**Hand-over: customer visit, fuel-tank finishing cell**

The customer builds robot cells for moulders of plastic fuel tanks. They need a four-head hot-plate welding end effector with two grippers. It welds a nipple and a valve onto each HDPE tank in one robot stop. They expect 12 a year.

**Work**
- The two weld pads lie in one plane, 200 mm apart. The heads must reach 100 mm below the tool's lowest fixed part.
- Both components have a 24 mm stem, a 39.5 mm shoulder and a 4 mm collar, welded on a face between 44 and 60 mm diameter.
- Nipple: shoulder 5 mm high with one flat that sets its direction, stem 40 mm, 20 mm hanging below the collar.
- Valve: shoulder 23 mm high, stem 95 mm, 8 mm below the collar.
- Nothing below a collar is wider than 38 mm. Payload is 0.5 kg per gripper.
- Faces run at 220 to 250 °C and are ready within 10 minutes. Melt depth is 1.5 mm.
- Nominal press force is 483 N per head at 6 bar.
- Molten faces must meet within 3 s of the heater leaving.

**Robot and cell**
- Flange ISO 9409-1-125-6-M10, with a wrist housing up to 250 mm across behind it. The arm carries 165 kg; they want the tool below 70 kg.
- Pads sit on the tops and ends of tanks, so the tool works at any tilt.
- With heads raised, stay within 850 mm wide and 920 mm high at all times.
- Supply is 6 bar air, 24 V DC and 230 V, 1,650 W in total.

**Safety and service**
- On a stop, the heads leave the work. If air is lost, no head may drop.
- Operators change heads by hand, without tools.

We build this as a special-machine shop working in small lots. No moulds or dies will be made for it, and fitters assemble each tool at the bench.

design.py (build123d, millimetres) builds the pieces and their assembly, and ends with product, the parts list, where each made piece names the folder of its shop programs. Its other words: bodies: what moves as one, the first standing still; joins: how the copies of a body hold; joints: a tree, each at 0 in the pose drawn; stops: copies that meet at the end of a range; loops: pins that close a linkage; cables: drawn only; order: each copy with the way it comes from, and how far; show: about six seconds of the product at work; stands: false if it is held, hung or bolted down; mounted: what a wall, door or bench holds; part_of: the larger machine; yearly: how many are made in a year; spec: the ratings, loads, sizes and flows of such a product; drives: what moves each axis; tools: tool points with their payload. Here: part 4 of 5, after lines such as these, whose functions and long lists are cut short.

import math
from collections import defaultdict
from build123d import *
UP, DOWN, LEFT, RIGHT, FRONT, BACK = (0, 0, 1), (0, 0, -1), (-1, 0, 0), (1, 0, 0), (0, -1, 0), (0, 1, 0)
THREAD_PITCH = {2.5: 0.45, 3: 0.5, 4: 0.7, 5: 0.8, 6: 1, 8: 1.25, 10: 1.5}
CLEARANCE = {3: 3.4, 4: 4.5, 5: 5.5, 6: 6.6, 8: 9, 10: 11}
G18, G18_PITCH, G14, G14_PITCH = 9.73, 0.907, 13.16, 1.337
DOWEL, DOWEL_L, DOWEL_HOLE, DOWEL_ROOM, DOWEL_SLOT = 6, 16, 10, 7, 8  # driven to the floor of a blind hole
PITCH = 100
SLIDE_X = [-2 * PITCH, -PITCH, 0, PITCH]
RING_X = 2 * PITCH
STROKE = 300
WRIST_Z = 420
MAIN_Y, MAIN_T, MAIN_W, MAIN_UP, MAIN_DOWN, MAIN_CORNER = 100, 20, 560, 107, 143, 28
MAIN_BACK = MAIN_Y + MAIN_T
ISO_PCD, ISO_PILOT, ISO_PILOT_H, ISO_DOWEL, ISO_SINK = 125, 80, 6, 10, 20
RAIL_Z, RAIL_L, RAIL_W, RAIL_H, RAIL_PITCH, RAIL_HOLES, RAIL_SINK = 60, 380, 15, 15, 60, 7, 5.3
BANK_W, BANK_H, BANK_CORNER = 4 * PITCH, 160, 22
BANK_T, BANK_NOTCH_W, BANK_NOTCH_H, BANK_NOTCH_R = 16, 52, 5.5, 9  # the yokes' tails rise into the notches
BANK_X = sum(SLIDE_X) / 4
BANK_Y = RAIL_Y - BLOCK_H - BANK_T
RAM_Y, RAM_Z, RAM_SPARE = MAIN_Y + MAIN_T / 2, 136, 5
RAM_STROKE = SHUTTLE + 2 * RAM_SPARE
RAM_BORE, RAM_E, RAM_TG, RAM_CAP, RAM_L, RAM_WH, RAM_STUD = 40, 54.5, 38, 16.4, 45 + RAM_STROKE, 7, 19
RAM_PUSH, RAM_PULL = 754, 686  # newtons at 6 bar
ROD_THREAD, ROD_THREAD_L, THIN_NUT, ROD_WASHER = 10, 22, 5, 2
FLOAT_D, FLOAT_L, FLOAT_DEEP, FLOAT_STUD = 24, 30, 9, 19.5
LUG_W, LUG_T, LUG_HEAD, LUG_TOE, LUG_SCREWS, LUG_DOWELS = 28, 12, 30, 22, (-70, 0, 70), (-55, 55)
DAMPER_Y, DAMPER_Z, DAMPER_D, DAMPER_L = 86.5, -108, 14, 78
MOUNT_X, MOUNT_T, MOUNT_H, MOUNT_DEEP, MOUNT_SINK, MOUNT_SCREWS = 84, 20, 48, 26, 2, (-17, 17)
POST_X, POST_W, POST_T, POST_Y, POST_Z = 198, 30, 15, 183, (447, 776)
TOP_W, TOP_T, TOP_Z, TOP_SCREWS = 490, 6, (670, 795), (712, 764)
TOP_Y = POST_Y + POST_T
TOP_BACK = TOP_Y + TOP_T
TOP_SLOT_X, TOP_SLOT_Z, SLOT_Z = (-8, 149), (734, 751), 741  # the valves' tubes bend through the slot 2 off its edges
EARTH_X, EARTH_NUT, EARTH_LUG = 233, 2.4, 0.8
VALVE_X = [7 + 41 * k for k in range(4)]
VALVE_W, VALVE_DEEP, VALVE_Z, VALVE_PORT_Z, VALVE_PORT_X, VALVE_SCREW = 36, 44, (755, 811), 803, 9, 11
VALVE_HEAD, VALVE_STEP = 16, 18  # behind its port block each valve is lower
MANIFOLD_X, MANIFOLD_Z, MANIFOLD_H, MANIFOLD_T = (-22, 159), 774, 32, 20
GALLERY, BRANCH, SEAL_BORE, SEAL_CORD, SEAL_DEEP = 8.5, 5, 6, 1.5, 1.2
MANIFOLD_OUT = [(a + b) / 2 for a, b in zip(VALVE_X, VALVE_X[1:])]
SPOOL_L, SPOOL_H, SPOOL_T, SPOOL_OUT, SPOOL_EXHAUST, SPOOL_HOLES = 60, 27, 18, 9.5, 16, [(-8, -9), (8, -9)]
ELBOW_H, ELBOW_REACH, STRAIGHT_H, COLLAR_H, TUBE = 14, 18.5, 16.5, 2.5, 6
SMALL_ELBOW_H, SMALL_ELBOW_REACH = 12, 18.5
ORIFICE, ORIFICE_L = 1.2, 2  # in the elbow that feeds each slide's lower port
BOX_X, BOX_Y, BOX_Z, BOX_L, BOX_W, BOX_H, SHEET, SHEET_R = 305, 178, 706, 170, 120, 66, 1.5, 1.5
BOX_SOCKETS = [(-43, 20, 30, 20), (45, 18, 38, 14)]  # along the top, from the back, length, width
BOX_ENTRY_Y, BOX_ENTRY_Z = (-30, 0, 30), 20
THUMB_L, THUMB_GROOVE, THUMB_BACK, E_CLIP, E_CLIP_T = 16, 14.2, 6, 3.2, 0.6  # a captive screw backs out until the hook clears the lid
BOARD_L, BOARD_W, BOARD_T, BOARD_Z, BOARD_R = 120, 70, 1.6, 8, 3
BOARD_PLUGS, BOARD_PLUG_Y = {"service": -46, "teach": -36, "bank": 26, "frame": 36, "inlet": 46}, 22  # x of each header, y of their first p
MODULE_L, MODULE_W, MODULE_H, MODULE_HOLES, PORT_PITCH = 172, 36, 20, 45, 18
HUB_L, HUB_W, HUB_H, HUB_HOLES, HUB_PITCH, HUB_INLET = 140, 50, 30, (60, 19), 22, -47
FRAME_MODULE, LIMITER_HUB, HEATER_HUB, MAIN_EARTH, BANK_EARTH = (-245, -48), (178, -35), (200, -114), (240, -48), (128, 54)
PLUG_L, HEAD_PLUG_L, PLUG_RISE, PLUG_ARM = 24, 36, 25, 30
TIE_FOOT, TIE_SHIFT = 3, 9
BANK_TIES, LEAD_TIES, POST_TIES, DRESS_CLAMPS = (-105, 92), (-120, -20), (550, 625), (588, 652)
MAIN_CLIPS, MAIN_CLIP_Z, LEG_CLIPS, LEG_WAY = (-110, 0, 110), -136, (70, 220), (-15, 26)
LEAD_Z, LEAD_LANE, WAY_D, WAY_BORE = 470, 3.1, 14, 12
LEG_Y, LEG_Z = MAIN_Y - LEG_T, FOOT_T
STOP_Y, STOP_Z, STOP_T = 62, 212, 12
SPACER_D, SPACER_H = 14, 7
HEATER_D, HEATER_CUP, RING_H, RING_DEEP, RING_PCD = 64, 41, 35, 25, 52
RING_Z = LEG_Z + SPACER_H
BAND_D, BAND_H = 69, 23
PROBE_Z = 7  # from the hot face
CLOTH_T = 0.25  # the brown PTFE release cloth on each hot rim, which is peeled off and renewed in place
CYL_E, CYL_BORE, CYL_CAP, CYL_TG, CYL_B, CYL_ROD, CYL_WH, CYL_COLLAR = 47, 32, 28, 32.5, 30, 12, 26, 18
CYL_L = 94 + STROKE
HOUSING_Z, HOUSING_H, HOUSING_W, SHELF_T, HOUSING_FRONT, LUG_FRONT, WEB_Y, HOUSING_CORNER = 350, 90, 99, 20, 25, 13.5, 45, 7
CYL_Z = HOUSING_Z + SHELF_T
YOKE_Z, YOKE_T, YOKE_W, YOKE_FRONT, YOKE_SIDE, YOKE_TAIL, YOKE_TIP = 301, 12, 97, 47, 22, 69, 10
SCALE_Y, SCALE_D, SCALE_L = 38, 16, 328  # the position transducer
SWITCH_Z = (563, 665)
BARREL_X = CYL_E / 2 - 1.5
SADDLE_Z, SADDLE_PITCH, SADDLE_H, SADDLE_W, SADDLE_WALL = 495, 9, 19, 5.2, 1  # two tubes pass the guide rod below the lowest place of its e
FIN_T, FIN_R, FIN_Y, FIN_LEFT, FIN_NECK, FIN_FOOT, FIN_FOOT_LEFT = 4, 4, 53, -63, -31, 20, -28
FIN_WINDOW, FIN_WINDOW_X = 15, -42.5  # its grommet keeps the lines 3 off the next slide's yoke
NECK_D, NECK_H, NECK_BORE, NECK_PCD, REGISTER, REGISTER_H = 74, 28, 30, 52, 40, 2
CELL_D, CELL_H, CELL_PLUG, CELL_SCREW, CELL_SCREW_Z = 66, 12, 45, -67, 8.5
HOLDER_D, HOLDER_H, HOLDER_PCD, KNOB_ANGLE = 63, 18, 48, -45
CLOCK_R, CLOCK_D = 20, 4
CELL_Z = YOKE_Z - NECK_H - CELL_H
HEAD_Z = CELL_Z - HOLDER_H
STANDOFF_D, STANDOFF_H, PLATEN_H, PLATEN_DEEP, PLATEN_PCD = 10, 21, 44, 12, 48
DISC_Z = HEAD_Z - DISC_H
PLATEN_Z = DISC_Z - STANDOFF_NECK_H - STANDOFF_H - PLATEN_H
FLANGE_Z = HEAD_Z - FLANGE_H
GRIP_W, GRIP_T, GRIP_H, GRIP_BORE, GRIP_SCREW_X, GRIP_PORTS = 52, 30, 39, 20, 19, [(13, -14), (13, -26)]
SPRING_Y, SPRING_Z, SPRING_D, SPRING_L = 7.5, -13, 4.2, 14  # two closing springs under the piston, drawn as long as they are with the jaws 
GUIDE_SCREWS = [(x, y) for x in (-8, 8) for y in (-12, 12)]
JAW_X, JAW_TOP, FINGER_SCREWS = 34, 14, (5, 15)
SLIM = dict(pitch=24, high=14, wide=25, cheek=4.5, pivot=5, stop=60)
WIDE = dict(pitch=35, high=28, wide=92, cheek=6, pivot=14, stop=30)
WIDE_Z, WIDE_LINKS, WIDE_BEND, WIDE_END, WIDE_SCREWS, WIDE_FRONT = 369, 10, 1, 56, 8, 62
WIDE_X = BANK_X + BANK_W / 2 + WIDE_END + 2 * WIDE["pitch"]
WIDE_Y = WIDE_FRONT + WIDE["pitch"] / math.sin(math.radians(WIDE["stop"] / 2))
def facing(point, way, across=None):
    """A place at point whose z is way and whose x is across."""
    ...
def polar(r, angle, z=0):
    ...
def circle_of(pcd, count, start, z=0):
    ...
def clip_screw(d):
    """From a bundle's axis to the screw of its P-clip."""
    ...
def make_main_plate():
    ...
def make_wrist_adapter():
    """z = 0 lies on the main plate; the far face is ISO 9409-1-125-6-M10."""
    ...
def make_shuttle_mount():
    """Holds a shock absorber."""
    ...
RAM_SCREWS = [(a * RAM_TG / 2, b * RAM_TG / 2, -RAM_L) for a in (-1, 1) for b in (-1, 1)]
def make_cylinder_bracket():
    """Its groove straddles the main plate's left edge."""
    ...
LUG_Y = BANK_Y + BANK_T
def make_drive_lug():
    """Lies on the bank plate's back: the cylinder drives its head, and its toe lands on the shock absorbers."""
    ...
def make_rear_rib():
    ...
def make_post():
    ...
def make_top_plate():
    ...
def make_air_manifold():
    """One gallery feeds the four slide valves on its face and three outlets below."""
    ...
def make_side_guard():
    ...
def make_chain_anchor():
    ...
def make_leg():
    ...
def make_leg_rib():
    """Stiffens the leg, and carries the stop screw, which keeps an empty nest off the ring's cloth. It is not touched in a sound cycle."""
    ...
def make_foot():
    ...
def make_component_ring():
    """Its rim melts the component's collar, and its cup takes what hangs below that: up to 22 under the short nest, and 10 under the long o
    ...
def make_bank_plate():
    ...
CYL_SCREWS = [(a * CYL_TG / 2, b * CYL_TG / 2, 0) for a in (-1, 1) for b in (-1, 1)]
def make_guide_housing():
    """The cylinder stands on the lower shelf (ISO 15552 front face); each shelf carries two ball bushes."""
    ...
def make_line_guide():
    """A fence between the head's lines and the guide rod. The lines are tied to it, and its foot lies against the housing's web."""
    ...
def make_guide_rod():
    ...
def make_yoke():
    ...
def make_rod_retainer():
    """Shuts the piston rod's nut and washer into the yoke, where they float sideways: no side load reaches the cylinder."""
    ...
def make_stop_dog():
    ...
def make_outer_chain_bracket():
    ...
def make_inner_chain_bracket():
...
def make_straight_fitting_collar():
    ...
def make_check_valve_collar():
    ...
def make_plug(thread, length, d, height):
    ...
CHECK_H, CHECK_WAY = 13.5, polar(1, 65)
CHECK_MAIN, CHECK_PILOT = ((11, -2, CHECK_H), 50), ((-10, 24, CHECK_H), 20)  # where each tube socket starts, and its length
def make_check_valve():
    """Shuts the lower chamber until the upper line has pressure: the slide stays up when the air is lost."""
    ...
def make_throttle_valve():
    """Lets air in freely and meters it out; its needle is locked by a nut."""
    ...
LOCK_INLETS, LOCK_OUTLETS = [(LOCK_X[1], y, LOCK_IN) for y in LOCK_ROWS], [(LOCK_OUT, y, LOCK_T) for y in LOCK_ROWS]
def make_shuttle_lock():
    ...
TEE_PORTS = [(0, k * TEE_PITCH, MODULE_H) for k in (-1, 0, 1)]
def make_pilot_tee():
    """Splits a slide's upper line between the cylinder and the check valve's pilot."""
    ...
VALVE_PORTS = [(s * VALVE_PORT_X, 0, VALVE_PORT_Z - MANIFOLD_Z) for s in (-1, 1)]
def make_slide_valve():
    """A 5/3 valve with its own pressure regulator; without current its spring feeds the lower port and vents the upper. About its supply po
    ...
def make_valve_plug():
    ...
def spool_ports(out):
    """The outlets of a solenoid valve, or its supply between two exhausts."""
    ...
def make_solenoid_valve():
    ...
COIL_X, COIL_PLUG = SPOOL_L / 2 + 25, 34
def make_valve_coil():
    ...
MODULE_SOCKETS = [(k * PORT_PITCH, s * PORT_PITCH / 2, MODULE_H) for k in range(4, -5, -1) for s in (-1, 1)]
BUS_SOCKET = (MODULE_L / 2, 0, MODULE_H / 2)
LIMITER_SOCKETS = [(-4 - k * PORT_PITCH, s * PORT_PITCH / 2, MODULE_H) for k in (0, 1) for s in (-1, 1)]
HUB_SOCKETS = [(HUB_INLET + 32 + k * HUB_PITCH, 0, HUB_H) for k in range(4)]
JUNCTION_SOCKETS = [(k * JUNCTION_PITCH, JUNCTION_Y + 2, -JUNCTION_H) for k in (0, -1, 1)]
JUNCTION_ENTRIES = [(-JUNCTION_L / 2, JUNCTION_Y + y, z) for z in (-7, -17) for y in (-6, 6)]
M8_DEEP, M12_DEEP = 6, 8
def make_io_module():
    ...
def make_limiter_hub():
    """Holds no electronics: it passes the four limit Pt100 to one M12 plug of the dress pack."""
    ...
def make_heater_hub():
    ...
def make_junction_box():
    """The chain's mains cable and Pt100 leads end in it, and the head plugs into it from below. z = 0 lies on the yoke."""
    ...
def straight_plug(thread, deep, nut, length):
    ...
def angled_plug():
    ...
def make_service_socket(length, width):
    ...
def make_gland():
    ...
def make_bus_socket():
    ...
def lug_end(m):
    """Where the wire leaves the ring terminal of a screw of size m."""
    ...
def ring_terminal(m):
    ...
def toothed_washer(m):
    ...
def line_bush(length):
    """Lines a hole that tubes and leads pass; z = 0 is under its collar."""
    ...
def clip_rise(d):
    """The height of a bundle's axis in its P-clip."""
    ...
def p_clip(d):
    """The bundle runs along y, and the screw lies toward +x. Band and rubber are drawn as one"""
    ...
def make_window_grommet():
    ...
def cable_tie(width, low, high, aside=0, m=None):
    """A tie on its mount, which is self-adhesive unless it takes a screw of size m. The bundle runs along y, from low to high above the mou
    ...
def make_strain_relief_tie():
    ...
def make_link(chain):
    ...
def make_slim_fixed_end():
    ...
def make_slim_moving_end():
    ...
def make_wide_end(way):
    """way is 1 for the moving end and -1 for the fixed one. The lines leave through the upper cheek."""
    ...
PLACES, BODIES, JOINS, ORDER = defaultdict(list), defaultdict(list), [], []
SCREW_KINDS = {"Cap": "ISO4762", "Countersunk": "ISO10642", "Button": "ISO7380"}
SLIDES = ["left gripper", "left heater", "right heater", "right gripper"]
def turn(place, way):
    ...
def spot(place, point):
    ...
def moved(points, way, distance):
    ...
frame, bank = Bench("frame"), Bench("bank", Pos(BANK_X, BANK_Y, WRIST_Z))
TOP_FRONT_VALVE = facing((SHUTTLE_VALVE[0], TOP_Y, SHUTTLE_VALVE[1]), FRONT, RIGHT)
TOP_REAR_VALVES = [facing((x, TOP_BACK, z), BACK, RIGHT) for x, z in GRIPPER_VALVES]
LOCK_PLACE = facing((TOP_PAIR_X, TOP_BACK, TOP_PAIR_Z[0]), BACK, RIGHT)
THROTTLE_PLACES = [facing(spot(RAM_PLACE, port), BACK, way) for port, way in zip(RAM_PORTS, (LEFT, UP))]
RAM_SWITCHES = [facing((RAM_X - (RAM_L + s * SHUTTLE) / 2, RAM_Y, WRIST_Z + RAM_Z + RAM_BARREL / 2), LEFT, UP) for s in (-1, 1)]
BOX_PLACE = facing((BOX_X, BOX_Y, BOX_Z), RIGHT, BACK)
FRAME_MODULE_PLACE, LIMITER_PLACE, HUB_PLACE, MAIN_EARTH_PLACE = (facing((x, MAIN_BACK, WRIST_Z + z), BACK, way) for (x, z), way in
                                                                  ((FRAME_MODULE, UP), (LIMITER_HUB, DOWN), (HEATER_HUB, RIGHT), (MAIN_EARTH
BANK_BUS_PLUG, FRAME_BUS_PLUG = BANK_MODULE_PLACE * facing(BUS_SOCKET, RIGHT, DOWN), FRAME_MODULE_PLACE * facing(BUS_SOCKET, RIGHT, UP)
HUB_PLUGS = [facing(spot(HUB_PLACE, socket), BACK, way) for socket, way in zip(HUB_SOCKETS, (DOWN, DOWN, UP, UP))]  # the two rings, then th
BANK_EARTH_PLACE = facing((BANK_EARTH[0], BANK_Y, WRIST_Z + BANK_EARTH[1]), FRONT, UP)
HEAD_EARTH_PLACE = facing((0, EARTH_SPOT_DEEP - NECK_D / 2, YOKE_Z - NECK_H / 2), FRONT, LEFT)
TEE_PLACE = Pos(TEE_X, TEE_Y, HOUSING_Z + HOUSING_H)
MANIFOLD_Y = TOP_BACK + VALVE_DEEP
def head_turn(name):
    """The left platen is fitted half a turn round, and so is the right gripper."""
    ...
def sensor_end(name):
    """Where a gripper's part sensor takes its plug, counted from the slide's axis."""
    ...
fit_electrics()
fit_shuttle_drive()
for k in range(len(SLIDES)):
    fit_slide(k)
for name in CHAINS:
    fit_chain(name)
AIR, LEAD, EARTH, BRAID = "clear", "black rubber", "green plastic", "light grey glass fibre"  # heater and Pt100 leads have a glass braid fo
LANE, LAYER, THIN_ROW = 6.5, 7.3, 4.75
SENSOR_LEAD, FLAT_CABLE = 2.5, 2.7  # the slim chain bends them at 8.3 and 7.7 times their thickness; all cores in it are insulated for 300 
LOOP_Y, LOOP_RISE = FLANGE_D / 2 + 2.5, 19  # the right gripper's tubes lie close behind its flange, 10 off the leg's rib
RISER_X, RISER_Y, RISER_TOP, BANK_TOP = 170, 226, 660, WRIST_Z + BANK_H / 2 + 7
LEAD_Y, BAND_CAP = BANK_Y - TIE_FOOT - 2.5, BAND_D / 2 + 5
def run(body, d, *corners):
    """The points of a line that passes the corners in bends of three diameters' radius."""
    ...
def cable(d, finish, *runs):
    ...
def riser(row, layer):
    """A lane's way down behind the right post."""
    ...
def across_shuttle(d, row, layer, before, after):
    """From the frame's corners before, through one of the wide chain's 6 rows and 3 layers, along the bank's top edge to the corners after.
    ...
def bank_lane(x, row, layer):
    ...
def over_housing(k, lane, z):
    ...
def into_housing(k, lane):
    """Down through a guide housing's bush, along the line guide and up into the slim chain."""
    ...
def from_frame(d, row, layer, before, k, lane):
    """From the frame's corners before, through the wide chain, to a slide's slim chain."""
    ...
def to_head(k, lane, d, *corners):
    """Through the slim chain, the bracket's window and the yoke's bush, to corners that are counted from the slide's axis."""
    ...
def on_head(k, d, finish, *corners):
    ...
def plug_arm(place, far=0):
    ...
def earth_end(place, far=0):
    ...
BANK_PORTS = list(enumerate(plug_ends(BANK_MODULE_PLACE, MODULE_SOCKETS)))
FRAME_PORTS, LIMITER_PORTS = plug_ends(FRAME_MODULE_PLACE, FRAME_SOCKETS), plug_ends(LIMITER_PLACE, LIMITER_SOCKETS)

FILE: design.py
def from_bank_module(x, y):
    """From the next free plug, round the module and along the bank plate's front to x, then forward to y."""
    n, (u, v, w) = BANK_PORTS.pop(0)
    rear, z = 3.5 * (v > BANK_Y + BANK_T / 2), LEAD_Z + LEAD_LANE * ((len(MODULE_SOCKETS) - 1) / 2 - n)
    out, front, edge = u - 9 - rear, BANK_Y - 19 - rear, BANK_X - BANK_W / 2
    along = [(out, front, w), (edge - 16, front, z), (edge - 4, front, z), (edge + 8, LEAD_Y, z), (x, LEAD_Y, z)] if x > edge + 25 else [(out, y, w)]
    return [(u, v, w), (out, v, w), *along, (x, y, z)]


def lay_slide_lines(k):
    x, row = SLIDE_X[k], k + 1
    check = facing((x, -CYL_E / 2, CYL_Z + CYL_CAP / 2), FRONT, RIGHT)
    main_port, pilot_port = ([spot(check, moved([start], CHECK_WAY, length + far)[0]) for far in (14, -10)] for start, length in (CHECK_MAIN, CHECK_PILOT))
    front, top, gap, lane = -CYL_E / 2 - ELBOW_H, CYL_Z + CYL_L - CYL_CAP / 2, x + BARREL_X + TUBE / 2, BANK_TOP + LANE * row
    low, high = SADDLE_Z - SADDLE_PITCH / 2, SADDLE_Z + SADDLE_PITCH / 2
    pilot, onward, feed = (spot(Pos(x, 0, -10) * TEE_PLACE, port) for port in TEE_PORTS)
    lower = [bank_lane(gap, row, 1), (gap, 33, lane), (gap, 14, high), (gap, front, high), (gap + 8, front, BANK_TOP - 40), *main_port]
    upper = [bank_lane(feed[0] + 30, row, 2)] * (k < 3) + [(*feed[:2], lane), feed]
    for layer, port, after in ((1, VALVE_PORT_X, lower), (2, -VALVE_PORT_X, upper)):
        u, y, (_, behind, z) = VALVE_X[k] + port, TOP_BACK - ELBOW_H, riser(row, layer)[0]
        before = [(u, y, VALVE_PORT_Z - 8), (u, y, SLOT_Z), (u, behind, SLOT_Z), (u, behind, z), *riser(row, layer)]
        cable(TUBE, AIR, across_shuttle(TUBE, row, layer, before, after))
    cable(TUBE, AIR, run("bank", TUBE, onward, (*onward[:2], BANK_TOP + 45), (x + 14, WIDE_FRONT, BANK_TOP + 95), (x + 14, WIDE_FRONT, top - 50), (x + PITCH / 2, 30, top), (x + PITCH / 2, front, top), (x + 8, front, top)))
    cable(TUBE, AIR, run("bank", TUBE, pilot, (*pilot[:2], BANK_TOP - 42), (gap, pilot[1], low), (gap, 3 - CYL_E / 2, low), (x + 18, front - 7, low), (x + 18, front, low - 34), *pilot_port))
    cell = CELL_Z + CELL_H / 2
    ends = [[(-45, 0, cell), (-36, 42, cell), (26, 45, cell), (38, 60, cell), polar(CELL_D / 2 + 36, CELL_PLUG, cell), polar(CELL_D / 2 + 23, CELL_PLUG, cell)]]
    if "gripper" in SLIDES[k]:
        _, y, z = sensor_end(SLIDES[k])
        ends.append([(-PART_PLUG_ARM - far, y - PART_PLUG_RISE, z) for far in (16, 0)])
    else:
        ends.append(to_junction(0))
    for n, end in enumerate(ends):
        cable(SENSOR_LEAD, LEAD, run("bank", SENSOR_LEAD, *from_bank_module(*over_housing(k, n, 0)[:2]), *into_housing(k, n)), to_head(k, n, SENSOR_LEAD, *end))
    plug = HOUSING_Z + HOUSING_H + SCALE_L + 6
    cable(3, LEAD, run("bank", 3, *from_bank_module(x - 14, 30), (x - 14, 30, BANK_TOP + 50), (x - 10, 54, BANK_TOP + 90), (x, 54, plug), (x, SCALE_Y + 6, plug)))
    for u, z in zip((20, 16), SWITCH_Z[:1 + ("gripper" in SLIDES[k])]):
        cable(3, LEAD, run("bank", 3, *from_bank_module(x + u, 30), (x + u, 30, z - 24), (x + 27, 36, z + 12.6), (x + 27, 18, z + 5.4)))


def to_junction(n):
    """Back along the yoke's underside, into one of the junction box's glands."""
    x, y, z = JUNCTION_ENTRIES[n]
    side = -NECK_D / 2 - 5 - 4 * (n % 2)
    return [(side, -12, YOKE_Z + z), (side, y, YOKE_Z + z), (x - 3, y, YOKE_Z + z)]


def lay_gripper_lines(k, valve, lanes):
    way = turn(head_turn(SLIDES[k]), RIGHT)[0]
    for n, ((row, layer), port, (u, z)) in enumerate(zip(lanes, spool_ports(True), GRIP_PORTS)):
        mouth, (_, behind, low) = spot(valve, moved([port], BACK, STRAIGHT_H)[0]), riser(row, layer)[0]
        before = [moved([mouth], UP, 10)[0], (*mouth[:2], max(low, mouth[2] - 20)), (mouth[0] + 30, behind, low), *riser(row, layer)]
        y, z = -way * (GRIP_T / 2 + SMALL_ELBOW_H), FLANGE_Z + z
        around = [(-44, 0, HEAD_Z - 6 - 5 * n), (-30, LOOP_Y, z + LOOP_RISE), (44, LOOP_Y, z + LOOP_RISE), (44, y, z)] if way < 0 else [(-16, y, z)]
        cable(4, AIR, from_frame(4, row, layer, before, k, n + 2), to_head(k, n + 2, 4, *around, (way * (u - 8), y, z)))


def over_wide_chain(row, layer, y, z):
    """From y, behind the main plate, to over a lane of the wide chain's fixed end."""
    x = WIDE_X - WIDE_END + 7.5 + LANE * row
    return [(x, y, z), (x, WIDE_Y + LAYER * (layer - 1), z)]

def lay_platen_lines(k):
    way, port, limit = turn(head_turn(SLIDES[k]), RIGHT)[0], plug_arm(HUB_PLUGS[k + 1]), LIMITER_PORTS.pop()
    band, probe, tail = PLATEN_Z + PLATEN_H - BAND_H / 2 - 2, PLATEN_Z + PROBE_Z, HEATER_D / 2 + PROBE_OUT
    before = [port, (*port[:2], WIDE_Z), *over_wide_chain(k + 1, 0, port[1] - 3, WIDE_Z + 90)]
    cable(FLAT_CABLE, LEAD, from_frame(FLAT_CABLE, k + 1, 0, before, k, 3), to_head(k, 3, FLAT_CABLE, *to_junction(3)))
    behind = limit[1] + 4 + 4 * k
    before = [limit, (limit[0], behind, limit[2]), (limit[0] + 50, behind, WIDE_Z + 66), *over_wide_chain(THIN_ROW, k - 1, behind, WIDE_Z + 90 + 4 * k)]
    cable(SENSOR_LEAD, LEAD, from_frame(SENSOR_LEAD, THIN_ROW, k - 1, before, k, 2), to_head(k, 2, SENSOR_LEAD, *to_junction(1)))
    on_head(k, 2.5, EARTH, earth_end(HEAD_EARTH_PLACE), earth_end(HEAD_EARTH_PLACE, 6), *to_junction(2))
    power, *probes = moved(JUNCTION_SOCKETS, UP, YOKE_Z)
    cap = -way * BAND_CAP
    around = [(-44, 30, DISC_Z - 6), (-44, -22, DISC_Z - 8), (-14, cap - 1, DISC_Z - 12), (0, cap, DISC_Z - 26)] if way > 0 else [(0, cap, band + 14)]
    on_head(k, 4, BRAID, *moved([power], DOWN, HEAD_PLUG_L), (*power[:2], DISC_Z), *around, (0, cap + way / 2, band))
    for side, socket in zip((-1, 1), probes):
        y = way * (PROBE_TAIL + 9)
        around = [(side * 41, 30, DISC_Z + 12), (side * 41, y, DISC_Z + 8)] if way < 0 else [(side * tail, y, band + 20)]
        on_head(k, 2, BRAID, *moved([socket], DOWN, PLUG_L), (*socket[:2], DISC_Z + 18), *around, (side * tail, y, probe), (side * tail, way * PROBE_TAIL, probe))


def lay_ring_lines(side):
    """A ring's three leads pass the leg's bush and its two clips; those that cross the tool also pass the main plate's three."""
    x, way, edge, rise = side * RING_X, side * RING_X + LEG_WAY[0], WRIST_Z + MAIN_CLIP_Z, clip_rise(8)

    def up_leg(u, v):
        y, z = MAIN_Y + rise + v, LEG_WAY[1] + 1.4 * v
        return [(way + u, LEG_Y - 20, z), (way + u, y, z), (way + u, y, LEG_CLIPS[1] + 18), (way + u, MAIN_BACK + rise + v, edge - 22 + u)]

    def across(u, v):
        y, end = MAIN_BACK + rise + v, MAIN_CLIPS[-1] + 12
        return [(side * (end + 22), y, edge - 20 + u), (side * end, y, edge + u), (-side * end, y, edge + u)]

    def into(port):
        return [(port[0], port[1] + 10, port[2]), port]

    plug, under, low, cap = HUB_PLUGS[side > 0], x - 11.5, LEG_Z + SPACER_H / 2, RING_Z + BAND_H / 2
    beyond = [*across(0, -1.8), (MAIN_CLIPS[-1] + 36, MAIN_BACK + 12, edge - 26)] if side < 0 else []
    cable(4, BRAID, run("frame", 4, (x, -BAND_CAP, cap), (under, -BAND_CAP, low), (under, 44, low), *up_leg(0, -1.8), *beyond, plug_arm(plug, 16), plug_arm(plug)))
    for n in (-1, 1):  # the left probe controls, the right one limits
        u, z, lane = x + n * (HEATER_D / 2 + PROBE_OUT), RING_Z + RING_H - PROBE_Z, (1.6 * n, 1.8)
        beyond = [(MAIN_CLIPS[-1] + 12, MAIN_BACK + 36, edge - 8 * (side > 0)), (MAIN_CLIPS[-1] + 24, MAIN_BACK + 56, edge + 56), *into(LIMITER_PORTS.pop(0))] if n > 0 else \
            [(-RING_X - 20, MAIN_BACK + 50, edge - 8), *into(FRAME_PORTS.pop())]
        cable(2, BRAID, run("frame", 2, (u, PROBE_TAIL, z), (u, 46, z), *up_leg(*lane), *(across(*lane) if n != side else []), *beyond))


def in_loom(u, v, z):
    """A place in the bundle on the left post, counted from its axis."""
    return -POST_X - clip_screw(20) + u, TOP_Y + clip_rise(20) + v, z


def to_frame_module(*corners):
    x, y, z = FRAME_PORTS.pop(0)
    y += 10 + (WRIST_Z + 24 - z) / 5
    return [*corners, (x, y, POST_Z[0] + 15), (x, y, z), (x, MAIN_BACK + MODULE_H + PLUG_L, z)]


def down_left_post(n, z):
    """The n-th lead's way through both loom clips, to the frame module."""
    u, v = 3.2 * (n // 3) - 1.5, 1.5 - 3.2 * (n % 3)
    return to_frame_module((in_loom(u, v, z)[0], RISER_Y + 5 + 3.5 * n, z), in_loom(u, v, POST_TIES[1] + 16), in_loom(u, v, POST_TIES[0] - 14), in_loom(u - 16, v, POST_TIES[0] - 45))


def lay_valve_lines():
    for n, x in enumerate(VALVE_X):
        gap, y, z, low = x - (VALVE_X[1] - VALVE_X[0]) / 2, RISER_Y + 5 + 3.5 * n, VALVE_Z[1] + 2, VALVE_Z[0] - 4
        cable(3, LEAD, run("frame", 3, (x - 4, TOP_BACK + VALVE_HEAD + 1.5, z), (gap, y - 7, z - VALVE_STEP + 4), (gap, y, low + 26), (gap, y, low), (MANIFOLD_X[0] - 14, y, low), (MANIFOLD_X[0] - 40, y, MANIFOLD_Z - 4),
                           *down_left_post(n, MANIFOLD_Z - 4)))
    for n, valve in enumerate(TOP_REAR_VALVES, len(VALVE_X)):
        x, y, z = spot(valve, (COIL_X, 8 - COIL_PLUG, SPOOL_T / 2 + 7))
        cable(3, LEAD, run("frame", 3, (x, y, z), (x, RISER_Y + 5 + 3.5 * n, z - 8), *down_left_post(n, z - 8)))
    n, (x, y, z) = n + 1, spot(TOP_FRONT_VALVE, (COIL_X, -COIL_PLUG - 10, SPOOL_T / 2))
    cable(3, LEAD, run("frame", 3, (x, y, z + 10), (x, y, z), (x, RISER_Y + 5 + 3.5 * n, z), (0, RISER_Y + 5 + 3.5 * n, z), *down_left_post(n, z + 45)))
    behind, supply = MANIFOLD_Y + MANIFOLD_T / 2, spool_ports(False)[0]
    for n, (x, valve) in enumerate(zip(MANIFOLD_OUT, (*TOP_REAR_VALVES[::-1], TOP_FRONT_VALVE))):
        if n < 2:
            u, y, z = spot(valve, moved([supply], FRONT, ELBOW_H)[0])
            way = [(x, behind, 682 - 8 * n), (u, behind, 682 - 8 * n), (u, behind, z), (u, y + 8, z)]
        else:
            u, y, z = spot(valve, moved([supply], FRONT, 6)[0])
            way = [(x, behind, z - 36), (u, y, z - 36), (u, y, z)]
        cable(TUBE, AIR, run("frame", TUBE, (x, behind, MANIFOLD_Z - MANIFOLD_H / 2 - 6), *way))


def lay_shuttle_lines():
    for n, (port, inlet, outlet, throttle) in enumerate(zip(spool_ports(True), LOCK_INLETS, LOCK_OUTLETS, THROTTLE_PLACES)):
        (x, y, z), inlet = spot(TOP_FRONT_VALVE, moved([port], BACK, 6)[0]), spot(LOCK_PLACE, moved([inlet], LEFT, 10)[0])
        cable(TUBE, AIR, run("frame", TUBE, (x, y, z), (x, y, SLOT_Z + 2), (x, RISER_Y + 3, SLOT_Z + 2), (x, RISER_Y, inlet[2]), moved([inlet], RIGHT, 20)[0], inlet))
        (x, y, z), lane = spot(LOCK_PLACE, moved([outlet], DOWN, 10)[0]), (-6.2, 6 * n - 3)
        near, mouth = (spot(throttle, (reach, 0, ELBOW_H)) for reach in (40, 8))
        beside = [in_loom(*lane, near[2]), near] if n else [in_loom(*lane, near[2]), (in_loom(*lane, 0)[0], *near[1:])]
        cable(TUBE, AIR, run("frame", TUBE, (x, y, z), (x, 268, z), (in_loom(*lane, 0)[0], 268, z + 26 * n), in_loom(*lane, POST_TIES[1] + 18 + 3 * n), *beside, mouth))
    for switch in RAM_SWITCHES:
        x, y, z = spot(switch, (5, 18, 5.4))
        cable(3, LEAD, run("frame", 3, *to_frame_module((x, y, z), (x - 6, y + 15, z), (x - 6, 168, z), (FRAME_MODULE[0] - 8, 172, z - 40))))


def lay_trunks():
    def from_board(plug, height):
        """Up from a header of the supply board."""
        return [(BOARD_PLUGS[plug], BOARD_PLUG_Y - 5, z) for z in (BOARD_Z + BOARD_T, height)]

    def in_box(*corners):
        return [spot(BOX_PLACE, p) for p in corners]

    inside = lambda plug, y: in_box(*from_board(plug, BOX_ENTRY_Z + 26), (BOX_L / 2 - 15, y, BOX_ENTRY_Z), (BOX_L / 2 + 52, y, BOX_ENTRY_Z))
    low, high = inside("bank", BOX_ENTRY_Y[0]), inside("frame", BOX_ENTRY_Y[2])
    (x, y, _), foot = riser(4, 0)
    after = [bank_lane(SLIDE_X[0] + 20, 4, 0), plug_arm(BANK_BUS_PLUG, 15), plug_arm(BANK_BUS_PLUG)]
    cable(6, LEAD, across_shuttle(6, 4, 0, [*low, (BOX_X - 32, 300, BOX_Z - 4), (x + 16, 262, BOX_Z + 4), (x + 13, y, BOX_Z - 10), (x, y, RISER_TOP - 4), foot], after))
    loom = [in_loom(-1, 6.8, z) for z in (POST_TIES[1] + 22, POST_TIES[0] - 22)]
    cable(6, LEAD, run("frame", 6, *high, (BOX_X - 32, 306, BOX_Z + 12), (POST_X, 280, BOX_Z + 24), (loom[0][0], 280, BOX_Z + 24), *loom, plug_arm(FRAME_BUS_PLUG, 55), plug_arm(FRAME_BUS_PLUG)))
    cable(3, LEAD, run("frame", 3, *in_box(*from_board("inlet", BOX_ENTRY_Z + 8), (BOX_L / 2 - 16, 0, BOX_ENTRY_Z), (BOX_L / 2 - 9, 0, BOX_ENTRY_Z))))
    for plug, (x, z, *_) in zip(("service", "teach"), BOX_SOCKETS):
        cable(3, LEAD, run("frame", 3, *in_box(*from_board(plug, z + 10), (x, BOX_W / 2 - 23, z), (x, BOX_W / 2 - 12, z))))


def lay_earth():
    plate, stud = earth_end(MAIN_EARTH_PLACE), spot(facing((EARTH_X, TOP_Y + TOP_T / 2, TOP_Z[1] + EARTH_NUT), UP, BACK), lug_end(3))
    hub = [(plate[0] + 10 * n, plate[1] + 4 * n, spot(HUB_PLACE, (0, -HUB_W / 2, 0))[2]) for n in range(3)]
    cable(2.5, EARTH, run("frame", 2.5, hub[0], plate))
    cable(2.5, EARTH, run("frame", 2.5, hub[1], (*hub[1][:2], POST_Z[0]), (POST_X + 24, RISER_Y, POST_Z[0] + 50), (POST_X + 3, RISER_Y, POST_TIES[0] - 25), (POST_X + 3, RISER_Y, TOP_Z[0] - 20),
                          (EARTH_X, RISER_Y - 6, TOP_Z[0] + 20), (EARTH_X, RISER_Y - 6, stud[2]), stud))
    x, _, z = bank_lane(BANK_EARTH[0] - 10, THIN_ROW, 2)
    after = [(x, BANK_Y - 11, z), (x, BANK_Y - 11, BANK_TOP + 4), earth_end(BANK_EARTH_PLACE, 5), earth_end(BANK_EARTH_PLACE)]
    cable(2.5, EARTH, across_shuttle(2.5, THIN_ROW, 2, [hub[2], *over_wide_chain(THIN_ROW, 2, hub[2][1], WIDE_Z + 102)], after))


for k in range(len(SLIDES)):
    lay_slide_lines(k)
lay_gripper_lines(0, TOP_REAR_VALVES[1], ((1, 0), (0, 0)))
lay_gripper_lines(3, TOP_REAR_VALVES[0], ((0, 2), (0, 1)))
for k, side in ((1, -1), (2, 1)):
    lay_platen_lines(k)
    lay_ring_lines(side)
lay_valve_lines()
lay_shuttle_lines()
lay_trunks()
lay_earth()


# ---------------------------------------------------------------- the pieces

def male(d, pitch, z0, z1):
    return [{"male": True, "d": d, "pitch": pitch, "from": [0, 0, z0], "to": [0, 0, z1]}]


def female(d, points, way, depth, pitch=None):
    return [{"male": False, "d": d, "pitch": pitch or THREAD_PITCH[d], "from": p, "to": q} for p, q in zip(points, moved(points, way, depth))]


def bought(name, material, finish, grams, threads=None):
    return {"bought": name, "material": material, "finish": finish, "grams": grams, **({"threads": threads} if threads else {})}


ALUMINIUM, SHEET_ALUMINIUM, STEEL, STAINLESS = "aluminium 6061-T6", "aluminium 5052-H32", "mild steel S235", "stainless steel 303"
BRIGHT, BLACK, BLACK_STEEL, GREY = "anodised aluminium", "black anodised", "blackened steel", "#8c8c8a plastic"
MADE = {
    (ALUMINIUM, BRIGHT): ["Main plate", "Wrist adapter", "Shuttle mount", "Cylinder bracket", "Drive lug", "Rear rib", "Post", "Top plate", "Air manifold", "Chain anchor", "Bank plate", "Guide housing",
                          "Head adapter", "Head holder", "Sensor plate", "Nest key", "Lid clamp"],
    (ALUMINIUM, BLACK): ["Rod retainer", "Heater flange", "Gripper flange", "Short nest", "Long nest"],
    ("aluminium 7075-T6", BRIGHT): ["Yoke", "Short finger", "Long finger"],
    (SHEET_ALUMINIUM, BRIGHT): ["Side guard", "Outer chain bracket", "Inner chain bracket", "Line guide", "Box strap", "Sensor box", "Box lid"],
    (STEEL, BLACK_STEEL): ["Leg", "Leg rib", "Foot", "Outrigger bar"],
    (STAINLESS, "stainless steel"): ["Heater standoff", "Nest pillar", "Stop dog"],
    ("hardened shaft steel", "ground steel"): ["Guide rod"],
    ("brass C360", "bronze"): ["Tank platen", "Component ring"],
    ("PTFE", "white plastic"): ["Insulator"],
    ("FR4", "green"): ["Supply board"],
}
PIECES = {name: {"folder": name.lower().replace(" ", "_"), "material": material, "finish": finish} for (material, finish), names in MADE.items() for name in names}
PIECES["Shuttle mount"]["threads"] = female(DAMPER_D, [(-MOUNT_T / 2, DAMPER_Y - MAIN_Y, 0)], RIGHT, MOUNT_T, 1)
PIECES["Drive lug"]["threads"] = female(ROD_THREAD, [(-LUG_W / 2, RAM_Y - LUG_Y, RAM_Z)], RIGHT, LUG_W, 1.25)
PIECES["Top plate"]["threads"] = female(3, [(EARTH_X, TOP_T / 2, TOP_Z[1] - TOP_Z[0])], DOWN, 11)
PIECES["Leg rib"]["threads"] = female(6, [(0, STOP_Y - LEG_Y, STOP_Z - LEG_Z)], UP, STOP_T)
PIECES["Yoke"]["threads"] = female(4, [(0, SCALE_Y, 0)], UP, YOKE_T)
PIECES |= {name: {"bought": f"{SCREW_KINDS[name.split()[0]]} {name.split()[-1]}"} for name in PLACES if name.split()[0] in SCREW_KINDS}
# Screws are set with thread compound, except the hot ones, the thumb screws and those that carry earth.
for name in ("Cap screw M5x45", "Countersunk screw M5x25", "Cap screw M4x60", "Cap screw M3x12", "Button screw M5x8"):
    PIECES[name] |= {"material": "stainless steel 304", "finish": "stainless steel"}

RAIL_UNIT = f"profile rail and carriage 15, standard, {RAIL_L} long, 11.4 kN"
SLIDE_UNIT = f"ISO air cylinder 32 x {STROKE}, magnetic piston, 483 N at 6 bar"
RAM_UNIT = f"compact air cylinder {RAM_BORE} x {RAM_STROKE}, ISO 21287, magnetic piston, {RAM_PUSH} N at 6 bar"
SCALE_UNIT = "linear position transducer, magnetic encoder, 300 mm stroke, 24 V, 0 to 10 V"
GRIPPER_UNIT = f"pneumatic parallel gripper, cylinder bore 20, 10 mm opening, 188 N at 6 bar, {GRIP_H} high, with two closing springs, together 40 N at half stroke"
ELBOW_UNIT = "push-in elbow G1/8, 6 mm tube, swivelling, 10 bar"
RESTRICTOR_UNIT = f"one-way flow control elbow G1/8, 6 mm tube, swivelling, fixed orifice {ORIFICE} from thread to tube, free return, 10 bar"
STRAIGHT_UNIT = "push-in pneumatic fitting G1/8, 6 mm tube, straight, 10 bar"
CHECK_UNIT = "pilot-operated check valve G1/8, 6 mm tube, swivelling, with release button, 10 bar"
VALVE_UNIT = "proportional solenoid valve 5/3, spring-offset to retract, with pressure regulator and throttled, silenced exhaust, G1/8, 24 V DC 3 W"
SPOOL_UNITS = {("Gripper valve", "Gripper valve coil"): "solenoid valve 5/2 with spring return and cable plug, G1/8, 24 V DC 3 W",
               ("Shuttle valve", "Shuttle valve coils"): "solenoid valve 5/3, exhaust centre, both pilots at one end, with cable plug, G1/8, 24 V DC 3 W"}
SLIM_UNIT, WIDE_UNIT = "energy chain 14 x 25, pitch 24", "energy chain 28 x 92, pitch 35"
PORT = male(G18, G18_PITCH, 0, -6)
PIECES |= {
    "Dowel": {"bought": f"ISO2338 {DOWEL}x{DOWEL_L}"},
    "Wrist dowel": {"bought": f"ISO2338 {ISO_DOWEL}x20"},
    "Clocking pin": {"bought": f"ISO2338 {CLOCK_D}x12"},
    "Wrist screw": {"bought": "ISO4762 M10x25", "hosted": True},
    "Rail stop screw": {"bought": "ISO4762 M4x10", "finish": "zinc steel"},
    "Cell cover screw": {"bought": "ISO7380 M3x6", "finish": "zinc steel"},
    "Leg bolt": {"bought": "ISO4762 M8x30", "finish": "zinc steel"},
    "Stop screw": {"bought": "ISO4017 M6x50", "finish": "zinc steel"},
    "Stop nut": {"bought": "ISO4032 M6"},
    "Earth nut": {"bought": "ISO4032 M3"},
    "Earth lug": bought("ring terminal M3 for 1.5 mm2, tinned", "copper", "tin", 0.5),
    "Earth terminal": bought("ring terminal M5 for 1.5 mm2, tinned", "copper", "tin", 0.9),
    "Toothed washer": bought("serrated lock washer DIN 6798 A 5.3", "spring steel", "zinc steel", 0.25),
    "Leg bolt washer": bought("serrated lock washer DIN 6798 A 8.4", "spring steel", "zinc steel", 0.75),
    "E-clip": {"bought": f"DIN6799 {E_CLIP}"},
    "Transducer nut": {"bought": "ISO4032 M4"},
    "Rod nut": {"bought": "ISO4035 M10x1.25"},
    "Shock absorber nut": {"bought": f"ISO4035 M{DAMPER_D}x1"},
    "Rod washer": {"bought": "ISO7089 M10"},
    "Heater washer": {"bought": "ISO7089 M5"},
    "Bar nut": {"bought": "CLINCH M5"},
    "Clamp nut": {"bought": "CLINCH M4"},
    "Board standoff": {"bought": f"STANDOFF M3x{BOARD_Z}"},
    "Cable gland": {"bought": "GLAND M12"},
    "Gland nut": bought("lock nut M12 x 1.5 for cable glands", "brass", "chrome", 2, female(12, O, UP, 3, 1.5)),
    "Bus socket": bought("panel plug M12 A, 8 pins, with M12 x 1.5 shank and leads, 30 V 2 A", "brass", "chrome", 15, male(12, 1.5, 0, -9)),
    "Thumb screw": bought(f"captive knurled thumb screw M4 x {THUMB_L}, grooved for its clip, with collar, head 16 x 9.5", "steel", "zinc steel", 9, male(4, 0.7, 0, -THUMB_GROOVE)),
    "Clamp knob": bought(f"star knob 23 with stud M6 x {KNOB_THREAD}, 90 degree cone point and locking patch, stainless", "stainless steel", "stainless steel", 32, male(6, 1, 0, 2 - KNOB_THREAD)),
    "Ceramic spacer": bought(f"steatite spacer {SPACER_D} x 5.5 x {SPACER_H}, 1000 C", "ceramic", "white ceramic", 2.5),
    "Release cloth": bought(f"PTFE-coated glass cloth {CLOTH_T}, with silicone adhesive, ring {HEATER_D - 1} x {HEATER_CUP + 1}, 260 C", "glass fibre", "#7a4a1c plastic", 0.9),
    "Rail": bought(RAIL_UNIT, "bearing steel", "ground steel", 550),
    "Rail block": bought(RAIL_UNIT, "bearing steel", "ground steel", 180, female(4, RAIL_BLOCK_TAPS, DOWN, 5)),
    "Ball bush": bought("linear ball bush 12 x 21 x 30, standard, 410 N", "bearing steel", "ground steel", 32),
    "Circlip": bought("shaft circlip DIN 471 21 x 1.2, groove 20 x 1.3", "spring steel", "zinc steel", 1.4),
    "Slide cylinder": bought(SLIDE_UNIT, "aluminium", BRIGHT, 950, female(6, CYL_SCREWS, DOWN, 16) + female(G18, CYL_PORTS, FRONT, 10, G18_PITCH)),
    "Slide piston": bought(SLIDE_UNIT, "chromed steel C45", "chrome", 380, male(ROD_THREAD, 1.25, CYL_WH, CYL_WH + ROD_THREAD_L)),
    "Shuttle cylinder": bought(RAM_UNIT, "aluminium", BRIGHT, 680, female(6, RAM_SCREWS, UP, 12) + female(G18, RAM_PORTS, FRONT, 7.5, G18_PITCH)),
    "Shuttle piston": bought(RAM_UNIT, "stainless steel", "chrome", 180, male(ROD_THREAD, 1.25, RAM_WH, RAM_WH + RAM_STUD)),
    "Floating joint": bought("floating joint M10 x 1.25 for piston rods, 0.5 mm and 5 degrees, 2.5 kN", "steel", "zinc steel", 70,
                             female(ROD_THREAD, O, UP, FLOAT_DEEP + 0.5, 1.25) + male(ROD_THREAD, 1.25, FLOAT_L, FLOAT_L + FLOAT_STUD)),
    "Shock absorber": bought("shock absorber M14 x 1 with stop collar, 14 mm stroke, 30 J", "steel", "blackened steel", 70, male(DAMPER_D, 1, -1, -DAMPER_L)),
    "Slot switch": bought("magnetic cylinder switch with slot clip, 24 V", "zinc", "zinc", 10),
    "Transducer": bought(SCALE_UNIT, "aluminium", "#9a9a9c paint", 190, male(12, 1, 0, -12)),
    "Transducer rod": bought(SCALE_UNIT, "stainless steel", "stainless steel", 65, male(4, 0.7, 6, -8)),
    "Load cell": bought("ring load cell 1 kN with amplifier and M12 plug, 24 V", "stainless steel", "black paint", 220,
                        female(5, circle_of(HOLDER_PCD, 4, 0), UP, CELL_H) + female(3, [polar(CELL_D / 2, CELL_SCREW, CELL_SCREW_Z)], polar(-1, CELL_SCREW), 7)),
    "Band heater": bought("band heater 64 x 23, mineral-insulated, 230 V 400 W, earthed, with thermal cut-out", "stainless steel", "stainless steel", 75, female(3, [(-1.5, BAND_LUG, BAND_H / 2)], LEFT, 4)),
    "Temperature probe": bought("temperature sensor Pt100, M4, angled, 400 C", "stainless steel", "stainless steel", 6, male(4, 0.7, 0, -5)),
    "Part sensor": bought("optical proximity sensor M8 x 1, range 0 to 10 mm, with lock nut and M8 connector, 24 V", "stainless steel", "stainless steel", 15,
                          male(8, 1, 0, -28) + male(8, 1, PART_SENSOR_OUT - 5, PART_SENSOR_OUT)),
    "Part sensor plug": bought("keyed cable plug M8, 4 pins, angled, with knurled nut", "PA6", "black plastic", 5, female(8, [(0, 0, -5)], UP, 5, 1)),
    "Gripper body": bought(GRIPPER_UNIT, "aluminium", BLACK, 110, female(5, [(s * GRIP_SCREW_X, 0, 0) for s in (-1, 1)], DOWN, 10) + female(5, [(x, -GRIP_T / 2, z) for x, z in GRIP_PORTS], BACK, 5)
                           + female(2.5, [(x, y, GUIDE_Z) for x, y in GUIDE_SCREWS], UP, 7)),
    "Gripper guide": bought(GRIPPER_UNIT, "hardened steel", BLACK_STEEL, 68),
    "Gripper piston": bought(GRIPPER_UNIT, "stainless steel", "stainless steel", 17),
    "Gripper lever": bought(GRIPPER_UNIT, "hardened steel", BLACK_STEEL, 3),
    "Gripper jaw": bought(GRIPPER_UNIT, "hardened steel", "ground steel", 48, female(4, [(JAW_X, 0, -JAW_TOP - z) for z in FINGER_SCREWS], LEFT, 7)),
    "Gripper spring": bought(GRIPPER_UNIT, "spring steel", "ground steel", 0.6),
    "Elbow stud": bought(ELBOW_UNIT, "brass", "chrome", 8.9, PORT),
    "Elbow body": bought(ELBOW_UNIT, "pbt", GREY, 3.9),
    "Elbow collar": bought(ELBOW_UNIT, "pom", "#2a8fc8 plastic", 0.3),
    "Restrictor stud": bought(RESTRICTOR_UNIT, "brass", "chrome", 9.1, PORT),
    "Restrictor body": bought(RESTRICTOR_UNIT, "pbt", GREY, 3.9),
    "Restrictor collar": bought(RESTRICTOR_UNIT, "pom", "#2a8fc8 plastic", 0.3),
    "Straight fitting": bought(STRAIGHT_UNIT, "brass", "chrome", 14.1, PORT),
    "Straight fitting collar": bought(STRAIGHT_UNIT, "pom", "#2a8fc8 plastic", 0.3),
    "Small straight fitting": bought("slim push-in connector G1/8 for 4 mm tube", "brass", "chrome", 10, PORT),
    "Gripper elbow": bought("metal push-in elbow M5 for 4 mm tube", "brass", "chrome", 5, male(5, 0.8, 0, -4)),
    "Air inlet": bought("metal push-in elbow G1/4 for 10 mm tube", "brass", GREY, 26, male(G14, G14_PITCH, 0, -6)),
    "Gallery plug": bought("screw plug DIN908 G1/4, steel, with sealing ring", "steel", "zinc steel", 12, male(G14, G14_PITCH, 0, -8)),
    "Silencer": bought("flat sintered silencer G1/8", "sintered stainless steel", "stainless steel", 5, PORT),
    "Check valve": bought(CHECK_UNIT, "brass", GREY, 45, PORT),
    "Check valve collar": bought(CHECK_UNIT, "pom", "#2a8fc8 plastic", 0.3),
    "Throttle valve": bought("one-way flow control valve G1/8, meter-out, 6 mm tube, with lock nut, 10 bar", "brass", GREY, 25, PORT),
    "Shuttle lock valve": bought("double pilot-operated check valve, 6 mm tube, with release button, 10 bar", "aluminium", "aluminium", 110),
    "Pilot tee": bought("push-in distributor block, 3 ports for 6 mm tube, 10 bar", "pbt", GREY, 20),
    "Slide valve": bought(VALVE_UNIT, "aluminium", BRIGHT, 260, female(G18, VALVE_PORTS, BACK, 8, G18_PITCH)),
    "Slide valve plug": bought(VALVE_UNIT, "PA6", "dark grey plastic", 6),
    "Input and output module": bought("CANopen I/O module IP67, 18 ports M8 for switches, valves, 0 to 10 V or Pt100, 24 V 2 A", "PA6-GF30", "dark grey plastic", 220,
                                      female(8, MODULE_SOCKETS, DOWN, M8_DEEP, 1) + female(12, [BUS_SOCKET], LEFT, M12_DEEP, 1)),
    "Limiter hub": bought("passive sensor distributor IP67, 4 ports M8 to one M12 of 12 pins", "PA6-GF30", "dark grey plastic", 90, female(8, LIMITER_SOCKETS, DOWN, M8_DEEP, 1)),
    "Heater hub": bought("power distributor IP67, M23 inlet, 4 channels 230 V 4 A with earth", "PA6-GF30 V0", "black plastic", 320, female(12, HUB_SOCKETS, DOWN, M12_DEEP, 1)),
    "Head junction box": bought("junction box IP67 with one M12 S socket for 230 V 4 A and two M8 sockets, 120 C", "PA6-GF30 V0", "black plastic", 60,
                                female(12, JUNCTION_SOCKETS[:1], UP, M12_DEEP, 1) + female(8, JUNCTION_SOCKETS[1:], UP, M8_DEEP, 1)),
    "Sensor plug": bought("keyed cable plug M8, 4 pins, straight", "PA6", "black plastic", 4, male(8, 1, 0, 0.5 - M8_DEEP)),
    "Bus plug": bought("keyed cable plug M12 A, 5 pins, angled", "PA6", "black plastic", 16, male(12, 1, 0, 0.5 - M12_DEEP)),
    "Hub power plug": bought("keyed power plug M12 S, 2 poles and earth, angled, 630 V 12 A", "PA6", "black plastic", 18, male(12, 1, 0, 0.5 - M12_DEEP)),
    "Head power plug": bought("keyed power plug M12 S, 2 poles and earth, straight, 630 V 12 A", "PA6", "black plastic", 15, male(12, 1, 0, 0.5 - M12_DEEP)),
    "Short line bush": bought(f"flanged nylon bush {WAY_BORE} x {WAY_D} x {YOKE_T}", "PA6", "black plastic", 0.7),
    "Long line bush": bought(f"flanged nylon bush {WAY_BORE} x {WAY_D} x {SHELF_T}", "PA6", "black plastic", 1),
    "Lead clip": bought("cushioned steel cable clip for a bundle of 8 mm, M5", "steel", "zinc steel", 6),
    "Loom clip": bought("cushioned steel cable clip for a bundle of 20 mm, M5", "steel", "zinc steel", 11),
    "Dress pack clip": bought("cushioned steel cable clip for a bundle of 40 mm, M6", "steel", "zinc steel", 31),
    "Tube clip": bought("push-in clip for two 6 mm tubes, for a cylinder's sensor slot", "PA6", GREY, 0.6),
    "Strain relief tie": bought("cable tie 100 x 4", "PA6", "black plastic", 0.3),
    "Hot sign": bought("hot-surface warning sign ISO 7010 W017, self-adhesive aluminium, 45 wide", "aluminium", "#f2c200 paint", 1.1),
    "Valve seal": {"bought": f"ORING {SEAL_BORE}x{SEAL_CORD}", "material": "rubber NBR"},
    "Window grommet": bought(f"square rubber grommet for a {FIN_WINDOW} mm opening in {FIN_T} mm sheet", "rubber EPDM", "black rubber", 0.6),
    "Head line tie": bought("cable tie 100 x 4 on a self-adhesive mount, 7 mm stand-off", "PA6", "black plastic", 1),
    "Bank line tie": bought("cable tie 150 x 4 on a flat screw-on mount", "PA6", "black plastic", 1.5),
    "Bank lead tie": bought("cable tie 200 x 4 on a flat screw-on mount", "PA6", "black plastic", 1.5),
    "Post line tie": bought("cable tie 200 x 4 on a screw-on mount, 24 mm stand-off", "PA6", "black plastic", 2.5),
    "Service socket": bought("snap-in panel socket, 4 poles, 30 x 20", "PA6", "black plastic", 6),
    "Teach socket": bought("snap-in panel socket, 4 poles, 38 x 14", "PA6", "black plastic", 6),
    "Slim chain link": bought(SLIM_UNIT, "PA6", "black plastic", 3),
    "Slim chain fixed end": bought(SLIM_UNIT, "PA6", "black plastic", 7),
    "Slim chain moving end": bought(SLIM_UNIT, "PA6", "black plastic", 7),
    "Wide chain link": bought(WIDE_UNIT, "PA6", "black plastic", 20),
    "Wide chain fixed end": bought(WIDE_UNIT, "PA6", "black plastic", 42),
    "Wide chain moving end": bought(WIDE_UNIT, "PA6", "black plastic", 42),
}
for (valve, coil), unit in SPOOL_UNITS.items():
    PIECES[valve] = bought(unit, "aluminium", "aluminium", 66, female(G18, spool_ports(True), FRONT, 8, G18_PITCH) + female(G18, spool_ports(False), BACK, 8, G18_PITCH))
    PIECES[coil] = bought(unit, "pa6 over copper", "dark grey plastic", 55)


def copies(name, shape):
    return [shape.moved(place) for place in PLACES[name]]


if __name__ == "__main__":
    assembly = Compound(children=[
        *copies("Main plate", make_main_plate()),  # Main plate
        *copies("Shuttle mount", make_shuttle_mount()),  # Shuttle mount
        *copies("Drive lug", make_drive_lug()),  # Drive lug
        *copies("Cylinder bracket", make_cylinder_bracket()),  # Cylinder bracket
        *copies("Chain anchor", make_chain_anchor()),  # Chain anchor
        *copies("Bank plate", make_bank_plate()),  # Bank plate
        *copies("Leg", make_leg()),  # Leg
        *copies("Leg rib", make_leg_rib()),  # Leg rib
        *copies("Foot", make_foot()),  # Foot
        *copies("Component ring", make_component_ring()),  # Component ring
        *copies("Rear rib", make_rear_rib()),  # Rear rib
        *copies("Post", make_post()),  # Post
        *copies("Top plate", make_top_plate()),  # Top plate
        *copies("Air manifold", make_air_manifold()),  # Air manifold
        *copies("Sensor box", make_sensor_box()),  # Sensor box
        *copies("Supply board", make_supply_board()),  # Supply board
        *copies("Box strap", make_box_strap()),  # Box strap
        *copies("Outrigger bar", make_outrigger_bar()),  # Outrigger bar
        *copies("Box lid", make_box_lid()),  # Box lid
        *copies("Lid clamp", make_lid_clamp()),  # Lid clamp
        *copies("Guide housing", make_guide_housing()),  # Guide housing
        *copies("Line guide", make_line_guide()),  # Line guide
        *copies("Rod retainer", make_rod_retainer()),  # Rod retainer
        *copies("Guide rod", make_guide_rod()),  # Guide rod
        *copies("Yoke", make_yoke()),  # Yoke
        *copies("Outer chain bracket", make_outer_chain_bracket()),  # Outer chain bracket
        *copies("Head adapter", make_head_adapter()),  # Head adapter
        *copies("Head holder", make_head_holder()),  # Head holder
        *copies("Gripper flange", make_gripper_flange()),  # Gripper flange
        *copies("Nest pillar", make_nest_pillar()),  # Nest pillar
        *copies("Short nest", make_short_nest()),  # Short nest
        *copies("Short finger", make_short_finger()),  # Short finger
        *copies("Sensor plate", make_sensor_plate()),  # Sensor plate
        *copies("Nest key", make_nest_key()),  # Nest key
        *copies("Inner chain bracket", make_inner_chain_bracket()),  # Inner chain bracket
        *copies("Tank platen", make_tank_platen()),  # Tank platen
        *copies("Heater standoff", make_heater_standoff()),  # Heater standoff
        *copies("Insulator", make_insulator()),  # Insulator
        *copies("Heater flange", make_heater_flange()),  # Heater flange
        *copies("Stop dog", make_stop_dog()),  # Stop dog
        *copies("Long nest", make_long_nest()),  # Long nest

        *copies("Long finger", make_long_finger()),  # Long finger
        *copies("Side guard", make_side_guard()),  # Side guard
        *copies("Wrist adapter", make_wrist_adapter()),  # Wrist adapter
        *copies("Rail", make_rail()),  # Rail
        *copies("Rail block", make_rail_block()),  # Rail block
        *copies("Shuttle cylinder", make_shuttle_cylinder()),  # Shuttle cylinder
        *copies("Shuttle piston", make_shuttle_piston()),  # Shuttle piston
        *copies("Elbow stud", make_elbow_stud()),  # Elbow stud
        *copies("Elbow body", make_elbow_body()),  # Elbow body
        *copies("Elbow collar", make_elbow_collar()),  # Elbow collar
        *copies("Restrictor stud", make_restrictor_stud()),  # Restrictor stud
        *copies("Restrictor body", make_elbow_body()),  # Restrictor body
        *copies("Restrictor collar", make_elbow_collar()),  # Restrictor collar
        *copies("Floating joint", make_floating_joint()),  # Floating joint
        *copies("Throttle valve", make_throttle_valve()),  # Throttle valve
        *copies("Shuttle lock valve", make_shuttle_lock()),  # Shuttle lock valve
        *copies("Pilot tee", make_pilot_tee()),  # Pilot tee
        *copies("Rod nut", make_nut(ROD_THREAD, 16, THIN_NUT)),  # Rod nut
        *copies("Shock absorber", make_shock_absorber()),  # Shock absorber
        *copies("Shock absorber nut", make_nut(DAMPER_D, 21, 7)),  # Shock absorber nut
        *copies("Bank line tie", cable_tie(27, TIE_FOOT + 0.5, 41, -1.5, 3)),  # Bank line tie
        *copies("Bank lead tie", cable_tie(58, TIE_FOOT + 0.3, 7.7, 0, 3)),  # Bank lead tie
        *copies("Strain relief tie", make_strain_relief_tie()),  # Strain relief tie
        *copies("Input and output module", make_io_module()),  # Input and output module
        *copies("Stop screw", make_screw("ISO4017", 6, 50)),  # Stop screw
        *copies("Stop nut", make_nut(6, 10, 5.2)),  # Stop nut
        *copies("Ceramic spacer", sleeve(SPACER_D, CLEARANCE[5], SPACER_H)),  # Ceramic spacer
        *copies("Release cloth", sleeve(HEATER_D - 1, HEATER_CUP + 1, CLOTH_T)),  # Release cloth
        *copies("Band heater", make_band_heater()),  # Band heater
        *copies("Temperature probe", make_temperature_probe()),  # Temperature probe
        *copies("Dowel", make_dowel(DOWEL, DOWEL_L)),  # Dowel
        *copies("Leg bolt", make_screw("ISO4762", 8, 30)),  # Leg bolt
        *copies("Post line tie", cable_tie(38, 24, 47, -13, 5)),  # Post line tie
        *copies("Gripper valve", make_solenoid_valve()),  # Gripper valve
        *copies("Gripper valve coil", make_valve_coil()),  # Gripper valve coil
        *copies("Silencer", make_plug(G18, 6, 13, 3)),  # Silencer
        *copies("Small straight fitting", small_straight(G18, 4, 11.8, STRAIGHT_H)),  # Small straight fitting
        *copies("Slide valve", make_slide_valve()),  # Slide valve
        *copies("Slide valve plug", make_valve_plug()),  # Slide valve plug
        *copies("Valve seal", Torus((SEAL_BORE + SEAL_CORD) / 2, SEAL_CORD / 2)),  # Valve seal
        *copies("Air inlet", small_elbow(G14, 10, 18, 18, 28)),  # Air inlet
        *copies("Gallery plug", make_plug(G14, 8, 18, 3)),  # Gallery plug
        *copies("Straight fitting", make_straight_fitting()),  # Straight fitting
        *copies("Straight fitting collar", make_straight_fitting_collar()),  # Straight fitting collar
        *copies("Shuttle valve", make_solenoid_valve()),  # Shuttle valve
        *copies("Shuttle valve coils", make_valve_coil()),  # Shuttle valve coils
        *copies("Earth nut", make_nut(3, 5.5, EARTH_NUT)),  # Earth nut
        *copies("Earth lug", ring_terminal(3)),  # Earth lug
        *copies("Earth terminal", ring_terminal(5)),  # Earth terminal
        *copies("Toothed washer", toothed_washer(5)),  # Toothed washer
        *copies("Leg bolt washer", toothed_washer(8)),  # Leg bolt washer
        *copies("Bar nut", make_clinch_nut(5, 8.7)),  # Bar nut
        *copies("Board standoff", sleeve(CLINCH_HOLE[3], 3, BOARD_Z)),  # Board standoff
        *copies("Clamp nut", make_clinch_nut(4, 7.9)),  # Clamp nut
        *copies("Cable gland", make_gland()),  # Cable gland
        *copies("Gland nut", make_nut(12, 15, 3)),  # Gland nut
        *copies("Bus socket", make_bus_socket()),  # Bus socket
        *copies("Service socket", make_service_socket(*BOX_SOCKETS[0][2:])),  # Service socket
        *copies("Teach socket", make_service_socket(*BOX_SOCKETS[1][2:])),  # Teach socket
        *copies("Thumb screw", make_thumb_screw()),  # Thumb screw
        *copies("E-clip", make_e_clip()),  # E-clip
        *copies("Hot sign", make_hot_sign()),  # Hot sign
        *copies("Ball bush", make_ball_bush()),  # Ball bush
        *copies("Circlip", make_circlip()),  # Circlip
        *copies("Slide cylinder", make_slide_cylinder()),  # Slide cylinder
        *copies("Slide piston", make_slide_piston()),  # Slide piston
        *copies("Slot switch", make_slot_switch()),  # Slot switch
        *copies("Tube clip", make_tube_clip()),  # Tube clip
        *copies("Transducer", make_transducer()),  # Transducer
        *copies("Transducer rod", make_transducer_rod()),  # Transducer rod
        *copies("Transducer nut", make_nut(4, 7, 3.2)),  # Transducer nut
        *copies("Rod washer", sleeve(20, 10.5, 2)),  # Rod washer
        *copies("Window grommet", make_window_grommet()),  # Window grommet
        *copies("Head line tie", cable_tie(15, 8, 14)),  # Head line tie
        *copies("Slim chain fixed end", make_slim_fixed_end()),  # Slim chain fixed end
        *copies("Check valve", make_check_valve()),  # Check valve
        *copies("Check valve collar", make_check_valve_collar()),  # Check valve collar
        *copies("Load cell", make_load_cell()),  # Load cell
        *copies("Clocking pin", make_dowel(CLOCK_D, 12)),  # Clocking pin
        *copies("Gripper body", make_gripper_body()),  # Gripper body
        *copies("Gripper guide", make_gripper_guide()),  # Gripper guide
        *copies("Gripper piston", make_gripper_piston()),  # Gripper piston
        *copies("Gripper lever", make_gripper_lever()),  # Gripper lever
        *copies("Gripper jaw", make_gripper_jaw()),  # Gripper jaw
        *copies("Gripper spring", sleeve(SPRING_D, SPRING_D - 1.4, SPRING_L)),  # Gripper spring
        *copies("Gripper elbow", small_elbow(5, 4, 10.5, SMALL_ELBOW_H, SMALL_ELBOW_REACH)),  # Gripper elbow
        *copies("Part sensor", make_part_sensor()),  # Part sensor
        *copies("Part sensor plug", make_part_sensor_plug()),  # Part sensor plug
        *copies("Clamp knob", make_knob()),  # Clamp knob
        *copies("Heater washer", sleeve(10, 5.3, 1)),  # Heater washer
        *copies("Slim chain moving end", make_slim_moving_end()),  # Slim chain moving end
        *copies("Slim chain link", make_link(SLIM)),  # Slim chain link
        *copies("Wide chain moving end", make_wide_end(1)),  # Wide chain moving end
        *copies("Wide chain fixed end", make_wide_end(-1)),  # Wide chain fixed end
        *copies("Wide chain link", make_link(WIDE)),  # Wide chain link
        *copies("Heater hub", make_heater_hub()),  # Heater hub
        *copies("Limiter hub", make_limiter_hub()),  # Limiter hub
        *copies("Head junction box", make_junction_box()),  # Head junction box
        *copies("Sensor plug", straight_plug(8, M8_DEEP, 10, PLUG_L)),  # Sensor plug
        *copies("Head power plug", straight_plug(12, M12_DEEP, 16, HEAD_PLUG_L)),  # Head power plug
        *copies("Hub power plug", angled_plug()),  # Hub power plug
        *copies("Bus plug", angled_plug()),  # Bus plug
        *copies("Short line bush", line_bush(YOKE_T)),  # Short line bush
        *copies("Long line bush", line_bush(SHELF_T)),  # Long line bush
        *copies("Lead clip", p_clip(8)),  # Lead clip
        *copies("Loom clip", p_clip(20)),  # Loom clip
        *copies("Dress pack clip", p_clip(40)),  # Dress pack clip
        *copies("Rail stop screw", make_screw("ISO4762", 4, 10)),  # Rail stop screw
        *copies("Cell cover screw", make_screw("ISO7380", 3, 6)),  # Cell cover screw
